**Hand-over after visit: rear brake spare for a small car**

The customer is a parts wholesaler supplying independent garages. They need a replacement hydraulic wheel cylinder for a rear drum brake, the unit that spreads the tips of the two brake shoes. They expect to take 50,000 a year. It sells on price, so it must be cheap.

**Work it does**
- At least 900 N on each shoe at 3.5 MPa.
- Each shoe tip moves out by up to 5 mm, where the drum stops it. Both strokes together may take no more than 3.2 cm³ of fluid.
- With the pedal released, a push of 5 to 15 N keeps it touching both shoes over the whole stroke.
- 10 MPa in service, 20 MPa proof, no leaks.

**What it fits**
- Backing plate 2.5 mm thick, with a 23 mm locating hole. Two M6 × 10 bolts sit 36 mm apart, 9.5 mm below the hole's centre.
- Above the hole the plate is cut away 18 mm wide. Bleeding is done there from behind, with a 10 mm spanner (up to 8 N·m) and a 6 mm bore hose. No air may stay trapped.
- Brake pipe 4.75 mm, flared, with an M10 × 1 nut, also from behind.
- Shoe webs 4 mm thick, edges broken 0.5 mm, mid-plane 22 mm from the plate. At rest their edges are 90 mm apart.
- No more than 20 mm of room beyond the webs' mid-plane.

**Conditions**
- Glycol brake fluid, -40 to 120 °C, road salt, water and lining dust.
- Mass 450 g at most.
- It must hold together in its box without a clip, and arrive clean inside.

**Our side**
We are a brake hydraulics maker. Pieces are surface-finished in bulk, and we have nobody to mask them by hand. Our port drills all have 118° points.

# The design

## Force against fluid: the bore

The brief squeezes the bore from both sides: 900 N at 3.5 MPa asks for area, and 3.2 cm³ for two 5 mm strokes limits it. Of the usual inch sizes only 3/4 inch fits. Its area is π/4 × 19.05² = 285 mm².

The load cases follow:
- Service: 10 MPa × 285 mm² = 2,850 N on each shoe.
- Proof: 20 MPa, so 5,700 N.
- Bleeding: 8 N·m on the bleed screw.

The two piston forces oppose each other, so the mounting bolts don't carry them.

## Choices weighed

| Question | Option | At the brief's limits | Result |
|---|---|---|---|
| Bore | 11/16 inch | 838 N at 3.5 MPa | too weak |
| | 3/4 inch | 998 N, 2.85 cm³ | chosen |
| | 13/16 inch | 3.35 cm³ | too much fluid |
| Pushing two shoes | one piston, sliding body | the plate's hole and bolts fix the body | second shoe gets no stroke |
| | two pistons, one chamber | equal pressure on both | chosen |
| Seal | cup ahead of each piston | if one piston goes right out and the other follows, the cup crosses the inlet | rejected |
| | lip ring in a groove behind a long nose | noses meet first | chosen |
| Bleed drilling | square to the plate | must enter the bore within 9.5 mm of its axis, inside the 22.9 mm boss | no room |
| | leaning 22° | starts 18 mm up, ends at the top of the bore | chosen |
| Body | aluminium | saves over 200 g, but the bore needs a hard coating | dearer |
| | grey iron | bore is honed and used bare | chosen, but heavy |

## Reaching the top of the bore from behind

The boss fills the locating hole and carries the pipe port. The bleed port's 11.5 mm recess, cut at the lean, reaches 6.2 mm from its centre across the pad, so the port must start at least 11.5 + 6.2 = 17.7 mm above the boss's centre. I take 18 mm. A lean of 22° brings its 3 mm drilling into the bore near its highest point. The cylinder is drawn with this side down, so -z is up on the car.

The screw's 90° cone seals on the edge of the drilling, in the 118° bottom left by our drill. Half a turn lifts it 0.5 mm.

## Iron around the holes

The barrel is 33 mm across. At proof pressure its hoop stress at the bore is 20 × (16.5² + 9.525²)/(16.5² - 9.525²) = 40 MPa, and about three times that, 120 MPa, at the edge of a drilling. EN-GJL-250 bears 250 MPa.

The thinnest iron round the bore is 3.1 mm, at the bolt holes. A tube that thin all round would see 73 MPa. Under the bleed seat 3.4 mm remains, and the drilling passes through it: a tube that thin would see 68 MPa, and three times that is about 200 MPa, before the screw's thrust. The two together must be worked out before release, and the seat moved outward if the iron can't bear them. The bolts enter 7.5 mm, and the holes have 8 mm of full thread.

## Pistons that follow the shoes

Each piston has a 13.5 mm guiding land, 0.07 mm smaller than the bore. With the piston 5 mm out, 10 mm of the land is still in the full bore.

The noses stand 5 mm apart at rest. If one piston is 8.5 mm out and the other follows until they touch, the second seal's lips stop 0.65 mm short of the inlet's edge.

One spring between the pistons keeps them on the shoes. With 0.8 mm wire, 8.2 mm mean diameter and 15 working coils, its rate is 81,500 × 0.8⁴/(8 × 8.2³ × 15) = 0.50 N/mm. Compressed from 63 to 39 mm it gives 12 N, and 7 N with both pistons 5 mm out. The brief's 5 N leaves at most 2 N for seal friction and the boot's pull, so the seal's heel clears the bore and only the lips rub.

## Hard where the shoe rubs

The shoe's web wears the slot, while the piston needs an accurate land. I split them: a case-hardened tappet is pressed into a soft, ground piston. Its shoulder carries the thrust, 2,850 N/19 mm² = 150 MPa, and 300 MPa at proof. Drawn 11SMnPb30 yields at about 375 MPa.

The split also lets the boot slip over the 7 mm shank before pressing. Its 9.4 mm hole would otherwise stretch 70% over the 16 mm head.

## Thirteen pieces, made for bulk finishing

| Piece | Material | Process and what it asks |
|---|---|---|
| Body, 1 | grey iron EN-GJL-250 | sand cast solid, parted through the bore's axis; zinc plated in bulk, then machined and honed, so no masking; 2 mm stock on the ends |
| Piston, 2 | 11SMnPb30 | turned from bar, land ground, zinc plated; chamfered ends |
| Tappet, 2 | C10C | cold headed, knurled, slot broached, case hardened, plated; steps that leave the die along the axis |
| Lip seal, 2 | EPDM | compression moulded, parted on the lips' flat ends |
| Boot, 2 | EPDM | compression moulded; beads that strip off the core |
| Spring, 1 | spring steel | coiled, closed ends |
| Bleed screw, 1 | C45 | turned from hexagon bar, cross drilled, plated; run-out behind the thread |
| Bleed cap, 1 | EPDM | compression moulded; small inner lip |
| Shipping plug, 1 | LDPE | injection moulded in two plates; no undercut |

EPDM suits glycol fluid and must never meet mineral oil. No piece is bought complete. Bolts, pipe and pipe nut belong to the car.

## Assembly from both ends

1. Slip a boot over each tappet's shank and press the tappet into its piston.
2. Slide a seal up each piston's cone into its groove, lips inward.
3. Push in the first piston and seat its boot on the body.
4. Insert the spring, then the second piston, and seat its boot.
5. Tighten the bleed screw, restrain the pistons and test with air.
6. Fit the cap and the plug.
7. Box it with the printed sheet for the garage.

## Verdicts and weak spots

| Target | Verdict |
|---|---|
| 900 N at 3.5 MPa | met before friction, 998 N; friction to be tested |
| 3.2 cm³ | met, 2.85 cm³ |
| 5 mm stroke | met; the boots should go taut at about 8.5 mm, to be tested |
| 5 to 15 N push | spring gives 7 to 12 N; net of seal friction and the boots' pull, to be tested |
| 10 MPa, 20 MPa proof, no leaks | stresses above, still open under the bleed seat; leakage to be tested |
| Plate, bolts, pipe thread, webs | met in nominal size: 22.9 mm boss, +0/-0.1, which slides into the 23 mm hole where a full 23 mm could bind, M6 holes 36 mm apart, M10 × 1, slots 5 mm wide, 22 mm from the plate, their floors 90 mm apart |
| 20 mm beyond the webs' mid-plane | met, 17.1 mm at the boot's seam |
| Bleeding | 10 mm hexagon, 11.5 mm over its corners in the 18 mm cut-away; 7.5 mm barb for the 6 mm hose; opens in half a turn; complete purging to be tested |
| Fluid, -40 to 120 °C, water, dust | to be tested |
| Road salt | to be tested; the bare pad and boss will rust first |
| 450 g | **missed**, estimated 506 g |
| Holds together, arrives clean | boots, cap and plug do this; to be tested in the box |
| Cheap at 50,000 a year | not costed |

- The mass is the price of iron and a solid pad. The body must lose at least 56 g, or 56/7.2 = 7.8 cm³ of iron, from the pad and the barrel's outside, and its walls must be worked out again. If they can't spare that much, the body has to be aluminium, with the dearer bore.
- The bleed seat's sharp edge is the most stressed iron: it takes the screw's whole thrust on a line, and 8 N·m will crush it a little. It needs a repeated-tightening test.
- The pipe's seat is 118° where the standard says 115°, because of our drills. Sealing of the flare must be proved.
- The pistons are plated and not hardened, so their wear needs an endurance test.
- The boots have no vent, to keep water out; their folds must take up the change of volume.
- With the drum off, the boots cannot hold the pistons against pedal pressure. As on other wheel cylinders, the pedal must be left alone then and a workshop clamp fitted over the pistons. A printed sheet in each box tells the garage both: "Drum off: clamp both pistons and keep off the pedal."

## Too heavy, and pistons the pedal can push out

The model that follows still weighs 506 g, and the stress under its bleed seat is still open; both hold up its release. With the drum off, only the clamp and the sheet's warning keep the pedal from pushing the pistons out.

design.py (build123d, millimetres) builds the pieces and their assembly, and ends with product, the parts list, where each made piece names the folder of its shop programs. Its other words: bodies: what moves as one, the first standing still; joins: how the copies of a body hold; joints: a tree, each at 0 in the pose drawn; holds_by: the pair that keeps a setting, or hand, or load; stops: copies that meet at the end of a range; springs: their two ends; order: each copy with the way it comes from, and how far; show: about six seconds of the product at work; stands: false if it is held, hung or bolted down; mounted: what a wall, door or bench holds; comes_out: pulls right out; slings: cloth or cord fast to two bodies; part_of: the larger machine; yearly: how many are made in a year; spec: the ratings, loads, sizes and flows of such a product; turn: leaves its place by turning.

FILE: design.py
"""Double-piston wheel cylinder for a drum brake, 3/4 inch bore."""
from functools import cache
from math import cos, radians, sin, tan

from build123d import *


# Body: the bore runs along x, the pad faces -y
AXIS_Z = 31.1
BARREL_D, SHOULDER_X = 33, 27
BORE_D, BODY_END = 19.05, 36.5  # 3/4 inch bore
MOUTH_L, MOUTH_ANGLE = 1.5, 20  # lead-in for the seal
BEAD_GROOVE_D, BEAD_GROOVE_W, RIM_D, RIM_CHAMFER = 26, 3.5, 29, 0.8  # seat of the boot
CAST_STOCK = 2  # machined off
CAST_FILLET = 3
PAD_Y = 22
CROWN_Z, VALLEY, LOBE, SIDE_X = 15.4, (9.3, 11.8), (24, 19.3), 24.6  # corners of the pad's outline
CROWN_R, VALLEY_R, LOBE_R, LEDGE_R, KNEE_R = 13, 8, 6.2, 1.5, 3
PAD_ROWS = [  # y; swell of the crown and of the bolt lobes; ledge below the axis, x of its knee; corner and radius of the bleed lobe
    (-26, -0.2, -0.4, 2, 18.5, 32, 7.5),
    (-14, 1, 1.8, 6, 21, 31.5, 12.5),
    (-2, 2.2, 3, 9, 23, 24.5, 22),
    (8.5, -2, -2, 6, 18, 12, 18),  # runs out into the back of the barrel
]
BOSS_D, BOSS_H, BOSS_CHAMFER = 22.9, 5, 1.2  # slides into the backing plate's 23 mm hole
RELIEF_D, RELIEF_R, RELIEF_DEPTH = 24.8, 1, 0.15  # round the root of the boss; as deep as a lathe tool reaches
TAP_LEAD, TAP_ROOM = 2, 1.5  # past the full thread: the lead of a short-lead tap (form E), then room for chips
BOLT_X, BOLT_Z, BOLT_D, BOLT_PITCH, BOLT_SINK_D = 18, 9.5, 6, 1, 6.8  # M6, for the backing plate's bolts
BOLT_THREAD = 8  # full thread, for M6x10 through a plate of 2.5
INLET_D, BLEED_D, PORT_PITCH, PORT_SINK = 10, 8, 1, 0.3  # M10x1 and M8x1
INLET_THREAD, INLET_HOLE_D = 7, 3.3  # ISO 4038 port for a 4.75 brake pipe
DRILL_POINT = 118  # also the seat of the bleed screw, and that of the flare, 115 in the standard
BLEED_Z, BLEED_TILT, SPOT_D, SPOT_DEPTH = 18, 22, 11.5, 1.8
BLEED_THREAD = 11.5  # full thread, from the pad's face
BLEED_HOLE_D, BLEED_HOLE_END = 3, 24  # meets the bore where it is highest on the car

# Piston, seal and spring: z runs outward from the piston's nose
PISTON_GAP, FREE_TRAVEL = 5, 8.5  # the boot is taut at the end of the travel
PISTON_D, PISTON_L, PISTON_CHAMFER = BORE_D - 0.07, 34, 0.5
NOSE_D, NOSE_L = 13, 4  # meets the other piston, even at the end of its travel, before a seal reaches a port
COLLAR_D, COLLAR_L, COLLAR_R = 17.5, 2, 0.4  # the seal slides up a cone and over it; the fluid passes it
SEAL_GROOVE_D, SEAL_GROOVE_Z, SEAL_GROOVE_W = 13, 12.5, 5
SPIGOT_D, SPIGOT_L = 12.5, 3  # leaves room for the boot's fold
POCKET_D, POCKET_DEPTH = 9.5, 17  # seat of the spring
SOCKET_D, SOCKET_DRILL_D, SOCKET_REAMED, SOCKET_DRILLED = 7, 6.8, 10, 11  # takes the tappet
SEAL_L, SEAL_LIP, SEAL_SQUEEZE = 4.2, 1, 0.4  # the lips are drawn free
SEAL_HEEL, HEEL_PLAY = 1.8, 0.1  # the heel clears bore and groove, so that only the lips rub
SPRING_D, SPRING_WIRE, SPRING_COILS, SPRING_FREE = 9, 0.8, 15, 63

# Tappet: z runs outward from its shoulder
SHANK_D, SHANK_L, SHANK_LEAD = SOCKET_D + 0.03, 9, 1  # before knurling; the crests rise to about 7.25 and bite into the piston
NECK_D, NECK_L, ROOT_R = 10, 5.5, 0.3  # takes the boot's hub
HEAD_D, HEAD_TIP_D, HEAD_L, HEAD_R = 16, 15.6, 7, 0.8
SLOT_W, SLOT_DEPTH, SLOT_FLARE, SLOT_R = 5, 4, 15, 1  # straddles the shoe's web
SLOT_TURN = (10, 5)  # each piston is free to turn until a shoe holds it

# Boot: z runs outward from the body's shoulder
BOOT_D, BOOT_WAIST_D, BOOT_L, BOOT_ROLL_R, BOOT_RECESS_D, BOOT_RECESS_R = 34, 33.6, 15, 4.4, 18, 2.2
SEAM_D, SEAM_Z, SEAM_STEP = 34.2, 10.3, 0.2
BOOT_WALL, BOOT_FOLD, BOOT_HUB_D, BOOT_PLAY = 1.3, 11.8, 13, 0.3
BOOT_BEAD_D, BOOT_HOLE_D = 24.7, 9.4  # both holes are drawn free, and stretch by 5 to 6%

# Bleed screw: z runs outward from where its axis meets the pad's face
HEX_AF, HEX_FROM, HEX_TO, HEX_CHAMFER = 10, 2.5, 12.5, 30
RING_D, RING_FROM, RING_TO, UNDERCUT_D = 10, -1.5, -0.3, 8.4
THREAD_FROM, THREAD_TO, THREAD_LEAD, RUNOUT_D = -10.5, -3, 0.6, 6.6  # ends a pitch short of the port's full thread
TIP_D, TIP_ANGLE, PILOT_D = 2, 90, 6.2  # the cone is sharper than its seat, and seals on the edge of the drilling
CROSS_D, CROSS_Z, VENT_D, VENT_Z = 1.5, -12.6, 3.2, -12.4
NIPPLE_L, NIPPLE_NECK_D, NIPPLE_NECK_L, BARB_D, BARB_L, NIPPLE_TIP_D = 6.5, 6.6, 2.5, 7.5, 1, 5.5  # for a bleed hose

# Bleed cap: z runs outward from the hexagon
CAP_L, CAP_RIM_D, CAP_RIM_L, CAP_WAIST_D, CAP_RING_D, CAP_RING_Z, CAP_CROWN_D, CAP_CROWN_R = 8, 14.6, 2, 12.6, 13.6, 5.6, 11.4, 1.2
CAP_LIP_D, CAP_MOUTH_D, CAP_LEAD = 6.5, 8, 1.8  # a short lip behind a long lead-in

# Shipping plug: z runs outward from the face of the boss
PLUG_OUT, FLANGE_D, FLANGE_T, PLUG_HOLE_D, PLUG_STEP, PLUG_STEP_D = 5, 15.8, 1, 8.8, 2.5, 8.1
GATE_W, GATE_L, GATE_T, GATE_TURN = 1.6, 1.1, 0.7, -9  # stub of the gate
PLUG_IN, PLUG_FLOOR_D, PLUG_WALL, PLUG_R = 6, 6.8, 1, 0.4
PLUG_TIP_D, PLUG_SHANK_D = 8.6, 9.3  # a plain taper that wedges in the first crests of the thread, 9 across
PLUG_STEM_D, PLUG_NECK_D = 10.4, 10.6  # the stem stops on the countersink


def cone(d, angle=DRILL_POINT):
    """Height of a cone of that diameter and included angle."""
    return d / 2 / tan(radians(angle / 2))


INLET_CORE_D, BLEED_CORE_D = INLET_D - PORT_PITCH, BLEED_D - PORT_PITCH
BOLT_TAPPED, INLET_TAPPED, BLEED_TAPPED = [full + TAP_LEAD for full in (BOLT_THREAD, INLET_THREAD, BLEED_THREAD)]
BOLT_DRILLED, INLET_DRILLED, BLEED_DRILLED = [tapped + TAP_ROOM for tapped in (BOLT_TAPPED, INLET_TAPPED, BLEED_TAPPED)]
MOUTH_D = BORE_D + 2 * MOUTH_L * tan(radians(MOUTH_ANGLE))
LAND_FROM, LAND_TO = SEAL_GROOVE_Z + SEAL_GROOVE_W, PISTON_L - SPIGOT_L
PISTON_END = PISTON_GAP / 2 + PISTON_L
SPRING_FITTED = PISTON_GAP + 2 * POCKET_DEPTH
TAPPET_TOP = NECK_L + HEAD_L
SPOT_RISE = SPOT_D / 2 * tan(radians(BLEED_TILT))
SEAT_EDGE = -BLEED_DRILLED - cone(BLEED_CORE_D - BLEED_HOLE_D)
SCREW_TIP, SCREW_TOP = SEAT_EDGE - cone(BLEED_HOLE_D - TIP_D, TIP_ANGLE), HEX_TO + NIPPLE_L
HEX_CORNER_D = HEX_AF / cos(radians(30))
PAD = Plane.XZ.offset(PAD_Y)
INLET = PAD.offset(BOSS_H)
BLEED = Plane((0, -PAD_Y, -BLEED_Z), x_dir=(1, 0, 0), z_dir=(0, -cos(radians(BLEED_TILT)), -sin(radians(BLEED_TILT))))
BOLTS = [(-BOLT_X, BOLT_Z), (BOLT_X, BOLT_Z)]
SIDES = [(1, "left", -1), (2, "right", 1)]
PULL_OFF = 15  # cap and plug are clear


def section(*corners, about=Plane.XY):
    """Sketch of a half section about the plane's normal, from corners (diameter, z) or (diameter, z, fillet)."""
    with BuildSketch(about * Plane.XZ.location) as half:
        with BuildLine():
            FilletPolyline([(c[0] / 2, c[1]) for c in corners], radius=[c[2] if c[2:] else 0 for c in corners], close=True)
        make_face()
    return half.sketch


def drilled(plane, d, depth):
    """Cuts a blind hole that ends in the drill's point."""
    hole = section((0, 0), (d, 0), (d, -depth), (0, -depth - cone(d)), about=plane)
    revolve(hole, Axis(plane.origin, plane.z_dir), mode=Mode.SUBTRACT)


def sized(plane, d, depth, sink_d):
    """Opens a hole to its tapped or reamed size, and countersinks it."""
    with Locations(plane):
        CounterSinkHole(d / 2, sink_d / 2, depth, counter_sink_angle=90)


def pad_outline(y, rise, swell, ledge, knee, tip, tip_r):
    half = [(VALLEY[0], VALLEY[1] + swell), (LOBE[0] + swell, LOBE[1] + 1.6 * swell), (SIDE_X + swell, -ledge), (knee, -ledge)]
    radii = [VALLEY_R - swell, LOBE_R + swell, LEDGE_R, KNEE_R]
    with BuildSketch(Plane.XZ.offset(-y)) as outline:
        with BuildLine():
            corners = [(0, CROWN_Z + rise), *half, (0, -tip), *[(-x, z) for x, z in half[::-1]]]
            FilletPolyline(corners, radius=[CROWN_R, *radii, tip_r, *radii[::-1]], close=True)
        make_face()
    return outline.sketch


@cache
def casting():
    """Barrel and pad as cast; the mould parts at z = 0."""
    with BuildPart() as cast:
        loft([pad_outline(*row) for row in PAD_ROWS])
        Cylinder(BARREL_D / 2, 2 * (BODY_END + CAST_STOCK), rotation=(0, 90, 0))
        fillet(cast.edges(Select.NEW), CAST_FILLET)
    return cast.part


def make_body():
    rim_x, clear_d, past = SHOULDER_X + BEAD_GROOVE_W, 2 * BARREL_D, BODY_END + CAST_STOCK
    with BuildPart() as body:
        add(casting())
        split(bisect_by=PAD, keep=Keep.BOTTOM)
        with BuildSketch(INLET):
            Circle(BOSS_D / 2)
        extrude(amount=-BOSS_H)
        chamfer(body.faces().filter_by(Plane.XZ).sort_by(Axis.Y)[0].edges(), BOSS_CHAMFER)
        with Locations(PAD.offset(RELIEF_R - RELIEF_DEPTH)):
            Torus(RELIEF_D / 2, RELIEF_R, mode=Mode.SUBTRACT)
        with Locations(Plane.YZ):
            Hole(BORE_D / 2)
        for end in (Plane.YZ, Plane.ZY):  # lead-in, and seat of the boot
            revolve(section((0, BODY_END - MOUTH_L), (BORE_D, BODY_END - MOUTH_L), (MOUTH_D, BODY_END),
                            (RIM_D - 2 * RIM_CHAMFER, BODY_END), (RIM_D, BODY_END - RIM_CHAMFER), (RIM_D, rim_x),
                            (BEAD_GROOVE_D, rim_x), (BEAD_GROOVE_D, SHOULDER_X), (clear_d, SHOULDER_X), (clear_d, past), (0, past),
                            about=end), Axis.X, mode=Mode.SUBTRACT)
        for x, z in BOLTS:
            bolt = PAD.shift_origin((x, -PAD_Y, z))
            drilled(bolt, BOLT_D - BOLT_PITCH, BOLT_DRILLED)
            sized(bolt, BOLT_D, BOLT_TAPPED, BOLT_SINK_D)
        drilled(INLET, INLET_CORE_D, INLET_DRILLED)
        drilled(INLET, INLET_HOLE_D, PAD_Y)
        sized(INLET, INLET_D, INLET_TAPPED, INLET_D + 2 * PORT_SINK)
        drilled(BLEED.offset(SPOT_RISE), SPOT_D, SPOT_RISE + SPOT_DEPTH)
        drilled(BLEED, BLEED_CORE_D, BLEED_DRILLED)
        drilled(BLEED, BLEED_HOLE_D, BLEED_HOLE_END)
        with Locations(BLEED):
            Hole(BLEED_D / 2, BLEED_TAPPED)
    return body.part


def make_piston():
    c, outer_end = PISTON_CHAMFER, Plane.XY.offset(PISTON_L)
    with BuildPart() as piston:
        revolve(section((0, 0), (NOSE_D, 0), (NOSE_D, NOSE_L), (COLLAR_D, SEAL_GROOVE_Z - COLLAR_L),
                        (COLLAR_D, SEAL_GROOVE_Z, COLLAR_R), (SEAL_GROOVE_D, SEAL_GROOVE_Z), (SEAL_GROOVE_D, LAND_FROM),
                        (PISTON_D, LAND_FROM), (PISTON_D, LAND_TO - c), (PISTON_D - 2 * c, LAND_TO),
                        (SPIGOT_D, LAND_TO), (SPIGOT_D, PISTON_L), (0, PISTON_L)), Axis.Z)
        chamfer([face.edge() for face in piston.faces().filter_by(Plane.XY) if not face.inner_wires()], c)
        sized(Plane.YX, POCKET_D, POCKET_DEPTH, POCKET_D + 2 * c)
        drilled(outer_end, SOCKET_DRILL_D, SOCKET_DRILLED)
        sized(outer_end, SOCKET_D, SOCKET_REAMED, SOCKET_D + 2 * c)
    return piston.part


def make_lip_seal():
    """A U-ring with both lips toward the fluid, at z = 0."""
    inner, outer = SEAL_GROOVE_D - 2 * SEAL_SQUEEZE, BORE_D + 2 * SEAL_SQUEEZE
    heel_in, heel_out = SEAL_GROOVE_D + 2 * HEEL_PLAY, BORE_D - 2 * HEEL_PLAY
    root, edge = SEAL_L - SEAL_HEEL, 0.4
    with BuildPart() as seal:
        revolve(section((heel_in, SEAL_L), (heel_in, root), (inner, edge), (inner + edge, 0), (inner + 2 * SEAL_LIP, 0),
                        (heel_in + 2 * SEAL_LIP, root, 0.3), (heel_out - 2 * SEAL_LIP, root, 0.3),
                        (outer - 2 * SEAL_LIP, 0), (outer - edge, 0), (outer, edge), (heel_out, root), (heel_out, SEAL_L)), Axis.Z)
    return seal.part


def make_spring():
    with BuildPart() as spring:
        with BuildSketch():
            Circle(SPRING_D / 2)
            Circle(SPRING_D / 2 - SPRING_WIRE, mode=Mode.SUBTRACT)
        extrude(amount=SPRING_FITTED)
    return spring.part


def tappet_section():
    return section((0, -SHANK_L), (SOCKET_D - SHANK_LEAD / 2, -SHANK_L), (SHANK_D, SHANK_LEAD - SHANK_L), (SHANK_D, 0, ROOT_R),
                   (NECK_D, 0, ROOT_R), (NECK_D, NECK_L, ROOT_R), (HEAD_D, NECK_L, HEAD_R), (HEAD_TIP_D, TAPPET_TOP, HEAD_R), (0, TAPPET_TOP))


def slot_section():
    """Half of the slot, seen along it."""
    floor, mouth_w = TAPPET_TOP - SLOT_DEPTH, SLOT_W + 2 * SLOT_DEPTH * tan(radians(SLOT_FLARE))
    return section((0, floor), (SLOT_W, floor, SLOT_R), (mouth_w, TAPPET_TOP, HEAD_R), (HEAD_D, TAPPET_TOP + HEAD_R), (0, TAPPET_TOP + HEAD_R))


def make_tappet():
    with BuildPart() as tappet:
        revolve(tappet_section(), Axis.Z)
        half_slot = extrude(slot_section(), HEAD_D, both=True, mode=Mode.SUBTRACT)
        mirror(half_slot, Plane.YZ, mode=Mode.SUBTRACT)
    return tappet.part


def make_boot():
    w, bead_l = BOOT_WALL, BEAD_GROOVE_W - BOOT_PLAY
    hub_from, hub_to = PISTON_END + BOOT_PLAY - SHOULDER_X, PISTON_END + NECK_L - SHOULDER_X
    roll_d, fold_d = SEAM_D - 2 * SEAM_STEP, BOOT_RECESS_D + 2 * w
    sleeve = [(BOOT_WAIST_D - 0.6, 0, 1), (BOOT_D, bead_l, 10), (BOOT_WAIST_D, SEAM_Z - w, 2), (SEAM_D, SEAM_Z - SEAM_STEP), (SEAM_D, SEAM_Z)]
    roll = [(roll_d, SEAM_Z), (roll_d, BOOT_L, BOOT_ROLL_R), (BOOT_RECESS_D, BOOT_L, BOOT_RECESS_R), (BOOT_RECESS_D, BOOT_FOLD, 0.7)]
    hub = [(BOOT_HUB_D, BOOT_FOLD, 0.9), (BOOT_HUB_D, hub_to, 0.5), (BOOT_HOLE_D, hub_to, 0.6), (BOOT_HOLE_D, hub_from, 0.5), (BOOT_HUB_D, hub_from, 1)]
    inside = [(fold_d, BOOT_FOLD - w, 1.8), (fold_d, BOOT_L - w, BOOT_RECESS_R - w), (roll_d - 2 * w, BOOT_L - w, BOOT_ROLL_R - w)]
    bead = [(RIM_D + 2 * BOOT_PLAY, bead_l, 0.3), (BOOT_BEAD_D, bead_l, 0.5), (BOOT_BEAD_D, 0, 0.5)]
    with BuildPart() as boot:
        revolve(section(*sleeve, *roll, *hub, *inside, *bead), Axis.Z)
    return boot.part


def make_bleed_screw():
    barb_z, lead_z, bevel = HEX_TO + NIPPLE_NECK_L, THREAD_FROM - THREAD_LEAD, tan(radians(HEX_CHAMFER))
    with BuildPart() as screw:
        with BuildSketch(Plane.XY.offset(HEX_FROM)):
            RegularPolygon(HEX_CORNER_D / 2, 6)
        extrude(amount=HEX_TO - HEX_FROM)
        revolve(section((0, HEX_FROM), (HEX_AF, HEX_FROM), (HEX_AF + 2, HEX_FROM + bevel), (HEX_AF + 2, HEX_TO - bevel),
                        (HEX_AF, HEX_TO), (0, HEX_TO)), Axis.Z, mode=Mode.INTERSECT)
        revolve(section((0, SCREW_TIP), (TIP_D, SCREW_TIP), (PILOT_D, SCREW_TIP + cone(PILOT_D - TIP_D, TIP_ANGLE)), (PILOT_D, lead_z),  # cone and pilot
                        (BLEED_D - 2 * THREAD_LEAD, lead_z), (BLEED_D, THREAD_FROM), (BLEED_D, THREAD_TO), (RUNOUT_D, THREAD_TO),
                        (RUNOUT_D, RING_FROM), (RING_D, RING_FROM), (RING_D, RING_TO), (UNDERCUT_D, RING_TO),
                        (UNDERCUT_D, HEX_FROM), (0, HEX_FROM)), Axis.Z)
        revolve(section((0, HEX_TO), (NIPPLE_NECK_D, HEX_TO), (NIPPLE_NECK_D, barb_z), (BARB_D, barb_z),  # nipple
                        (BARB_D, barb_z + BARB_L), (NIPPLE_TIP_D, SCREW_TOP), (0, SCREW_TOP)), Axis.Z)
        drilled(Plane.XY.offset(SCREW_TOP), VENT_D, SCREW_TOP - VENT_Z)
        drilled(Plane.XZ.shift_origin((0, 0, CROSS_Z)).offset(PILOT_D / 2), CROSS_D, PILOT_D / 2)
    return screw.part


def make_bleed_cap():
    ring = 0.6
    with BuildPart() as cap:
        revolve(section((0, 0), (CAP_RIM_D, 0, 0.9), (CAP_RIM_D, CAP_RIM_L, 0.9), (CAP_WAIST_D, CAP_RIM_L),
                        (CAP_WAIST_D, CAP_RING_Z - 2 * ring), (CAP_RING_D, CAP_RING_Z - ring, ring), (CAP_RING_D, CAP_RING_Z + ring, ring),
                        (CAP_CROWN_D, CAP_RING_Z + ring), (CAP_CROWN_D, CAP_L, CAP_CROWN_R), (0, CAP_L)), Axis.Z)
        revolve(section((0, 0), (CAP_MOUTH_D, 0), (CAP_LIP_D, CAP_LEAD), (CAP_LIP_D, NIPPLE_NECK_L), (BARB_D, NIPPLE_NECK_L),
                        (BARB_D, NIPPLE_NECK_L + BARB_L), (BARB_D, NIPPLE_L, 1), (0, NIPPLE_L)), Axis.Z, mode=Mode.SUBTRACT)
    return cap.part


def make_shipping_plug():
    under, step_z, floor = PLUG_OUT - FLANGE_T, PLUG_OUT - PLUG_STEP, PLUG_WALL - PLUG_IN
    shank_top, stem_foot = [(d - INLET_D) / 2 - PORT_SINK for d in (PLUG_SHANK_D, PLUG_STEM_D)]
    with BuildPart() as plug:
        revolve(section((0, -PLUG_IN), (PLUG_TIP_D, -PLUG_IN, PLUG_R), (PLUG_SHANK_D, shank_top, PLUG_R),  # taper
                        (PLUG_STEM_D, stem_foot), (PLUG_NECK_D, under, PLUG_R),  # stem
                        (FLANGE_D, under), (FLANGE_D, PLUG_OUT, PLUG_R), (PLUG_HOLE_D, PLUG_OUT, PLUG_R),
                        (PLUG_HOLE_D - 0.1, step_z), (PLUG_STEP_D, step_z - 0.2), (PLUG_FLOOR_D, floor, 0.6), (0, floor)), Axis.Z)
        with BuildSketch(Plane.XY.offset(under)):
            with Locations((FLANGE_D / 2, 0)):
                Trapezoid(GATE_W, 2 * GATE_L, 80, rotation=-90)
        extrude(amount=GATE_T)
    return plug.part


def on_bleed(z, lift=AXIS_Z):
    return list(BLEED.offset(z).origin + Vector(0, 0, lift))


def pistons(travel):
    return {f"{side}.slide": travel for _, side, _ in SIDES}


def piston_steps(n, way):
    return [
        {"group": f"piston {n}", "steps": [  # the boot goes over the shank before that is pressed in
            {"put": [f"Tappet-{n}"]},
            *[{"put": [f"{piece}-{n}"], "from": [-way, 0, 0], "travel": 20} for piece in ("Boot", "Piston", "Lip seal")]]},
        {"put": [f"@piston {n}"], "from": [way, 0, 0], "travel": 40},
    ]

if __name__ == "__main__":
    centre = Pos(0, 0, AXIS_Z)
    ends = [centre * Rot(turn, 0, 0) * Rot(0, 90 * way, 0) for turn, (_, _, way) in zip(SLOT_TURN, SIDES)]
    bleed = centre * BLEED.location
    piston, seal, tappet, boot = make_piston(), make_lip_seal(), make_tappet(), make_boot()
    assembly = Compound(children=[
        centre * make_body(),  # Body-1
        *[end * Pos(0, 0, PISTON_GAP / 2) * piston for end in ends],  # Piston
        *[end * Pos(0, 0, PISTON_GAP / 2 + LAND_FROM - SEAL_L) * seal for end in ends],  # Lip seal
        *[end * Pos(0, 0, PISTON_END) * tappet for end in ends],  # Tappet
        *[end * Pos(0, 0, SHOULDER_X) * boot for end in ends],  # Boot
        ends[1] * Pos(0, 0, -SPRING_FITTED / 2) * make_spring(),  # Spring-1
        bleed * make_bleed_screw(),  # Bleed screw-1
        bleed * Pos(0, 0, HEX_TO) * make_bleed_cap(),  # Bleed cap-1
        centre * INLET.location * Rot(0, 0, GATE_TURN) * make_shipping_plug(),  # Shipping plug-1
    ])

product = {
    "name": "Drum brake wheel cylinder",
    "yearly": 50000,
    "part_of": "drum brake",
    "stands": False,
    "mounted": ["Body-1"],

    "pieces": {
        # The body is grey iron EN-GJL-250, yellow zinc plated as cast; its machined faces are bare
        "Body": {"folder": "body", "material": "cast iron", "finish": "#8f9455 zinc", "threads": [
            {"male": False, "d": BLEED_D, "pitch": PORT_PITCH, "from": on_bleed(-SPOT_DEPTH - cone(SPOT_D - BLEED_D), 0), "to": on_bleed(-BLEED_TAPPED, 0)}]},
        "Piston": {"folder": "piston", "material": "free-cutting steel 11SMnPb30", "finish": "zinc steel"},
        "Lip seal": {"folder": "lip_seal", "material": "rubber EPDM", "finish": "black rubber"},
        "Tappet": {"folder": "tappet", "material": "cold-heading steel C10C", "finish": "#c2b25c zinc"},
        "Boot": {"folder": "boot", "material": "rubber EPDM", "finish": "#2f4650 rubber"},
        "Spring": {"folder": "spring", "material": "spring steel", "finish": "steel"},
        "Bleed screw": {"folder": "bleed_screw", "material": "steel C45", "finish": "#b89c3c zinc", "threads": [
            {"male": True, "d": BLEED_D, "pitch": PORT_PITCH, "from": [0, 0, THREAD_FROM], "to": [0, 0, THREAD_TO]}]},
        "Bleed cap": {"folder": "bleed_cap", "material": "rubber EPDM", "finish": "#243434 rubber"},
        "Shipping plug": {"folder": "shipping_plug", "material": "LDPE", "finish": "#f01018 plastic"},
    },
    "bodies": {
        "body": ["Body-1"],
        **{f"{side} piston": [f"Piston-{n}", f"Lip seal-{n}", f"Tappet-{n}"] for n, side, _ in SIDES},
        "bleed screw": ["Bleed screw-1"],
        "cap": ["Bleed cap-1"],
        "plug": ["Shipping plug-1"],
    },
    "joins": [
        *[[f"Tappet-{n}", f"Piston-{n}", "press"] for n in (1, 2)],  # knurled, up to its shoulder
        *[[f"Lip seal-{n}", f"Piston-{n}", "snap"] for n in (1, 2)],
        *[[f"Boot-{n}", "Body-1", "snap"] for n in (1, 2)],  # its hub also snaps into the tappet's neck, which moves
    ],
    "joints": [
        # On the car the drum ends the stroke within 5, a shoe stops the turning, and one piston can follow the other inward until their noses meet
        *[{"name": side, "type": "turn-slide", "on": "body", "moves": f"{side} piston", "at": [way * BODY_END / 2, 0, AXIS_Z],
           "axis": [way, 0, 0], "range": {"slide": [-PISTON_GAP, FREE_TRAVEL], "turn": [-180, 180]}, "holds_by": "load"} for _, side, way in SIDES],
        {"name": "bleed", "type": "screw", "on": "body", "moves": "bleed screw", "at": on_bleed(0), "axis": list(BLEED.z_dir),
         "pitch": PORT_PITCH, "range": [0, 10 * 360], "comes_out": True},
        {"name": "cap", "type": "slide", "on": "bleed screw", "moves": "cap", "at": on_bleed(HEX_TO), "axis": list(BLEED.z_dir),
         "range": [0, PULL_OFF], "comes_out": True, "holds_by": ["Bleed cap-1", "Bleed screw-1"]},
        {"name": "plug", "type": "slide", "on": "body", "moves": "plug", "at": [0, INLET.origin.Y, AXIS_Z], "axis": [0, -1, 0],
         "range": [0, PULL_OFF], "comes_out": True, "holds_by": ["Shipping plug-1", "Body-1"]},
    ],
    "stops": [
        {"joint": "left.slide", "at": -PISTON_GAP, "between": ["Piston-1", "Piston-2"]},
        {"joint": "right.slide", "at": -PISTON_GAP, "between": ["Piston-2", "Piston-1"]},
        {"joint": "bleed", "at": 0, "between": ["Bleed screw-1", "Body-1"]},
        {"joint": "cap", "at": 0, "between": ["Bleed cap-1", "Bleed screw-1"]},
        {"joint": "plug", "at": 0, "between": ["Shipping plug-1", "Body-1"]},
    ],
    "springs": [{"copy": "Spring-1", "from": ["left piston", [-SPRING_FITTED / 2, 0, AXIS_Z]],
                 "to": ["right piston", [SPRING_FITTED / 2, 0, AXIS_Z]]}],
    # A boot is a rubber membrane: its fold rolls, it holds the piston in when taut, and the tappet's neck turns in its hub
    "slings": [[f"Boot-{n}", "body", f"{side} piston"] for n, side, _ in SIDES],
    "order": [
        {"put": ["Body-1"]},
        *piston_steps(1, -1),
        {"put": ["Spring-1"], "from": [1, 0, 0], "travel": 60},
        *piston_steps(2, 1),
        {"put": ["Bleed screw-1"], "from": list(BLEED.z_dir), "travel": 20},
        {"put": ["Bleed cap-1"], "from": list(BLEED.z_dir), "travel": 10},
        {"put": ["Shipping plug-1"], "from": [0, -1, 0], "travel": 10},
    ],
    "show": [
        {"move": {"plug": PULL_OFF, **pistons(-2)}, "seconds": 0.8},
        {"move": {"cap": PULL_OFF}, "seconds": 0.6},
        {"move": {"bleed": 180}, "seconds": 0.6},
        {"move": {"bleed": 0}, "seconds": 0.6},
        {"move": {"cap": 0}, "seconds": 0.5},
        *[{"move": pistons(travel), "seconds": 0.8} for travel in (4, -2, 4, -2)],
    ],
    "spec": {
        "size": [98, None, None],
        "mates": [["Body-1", "M10x1"], ["Body-1", "M6"], ["Body-1", f"holes {2 * BOLT_X}"]],
        "loads": [{"in": "Body-1", "bar": 100}, {"joint": "bleed", "newton_metres": 8},
                  *[{"on": f"Tappet-{n}", "newtons": 2850, "way": [-way, 0, 0]} for n, _, way in SIDES]],
        "flows": [{"of": "brake fluid", "bar": 100, "in": [0, INLET.origin.Y + INLET_THREAD, AXIS_Z], "out": on_bleed(HEX_TO),
                   "open": {"bleed": 180, "cap": PULL_OFF, "plug": PULL_OFF}, "shut": {"bleed": 0, "cap": PULL_OFF, "plug": PULL_OFF}}],
    },
}
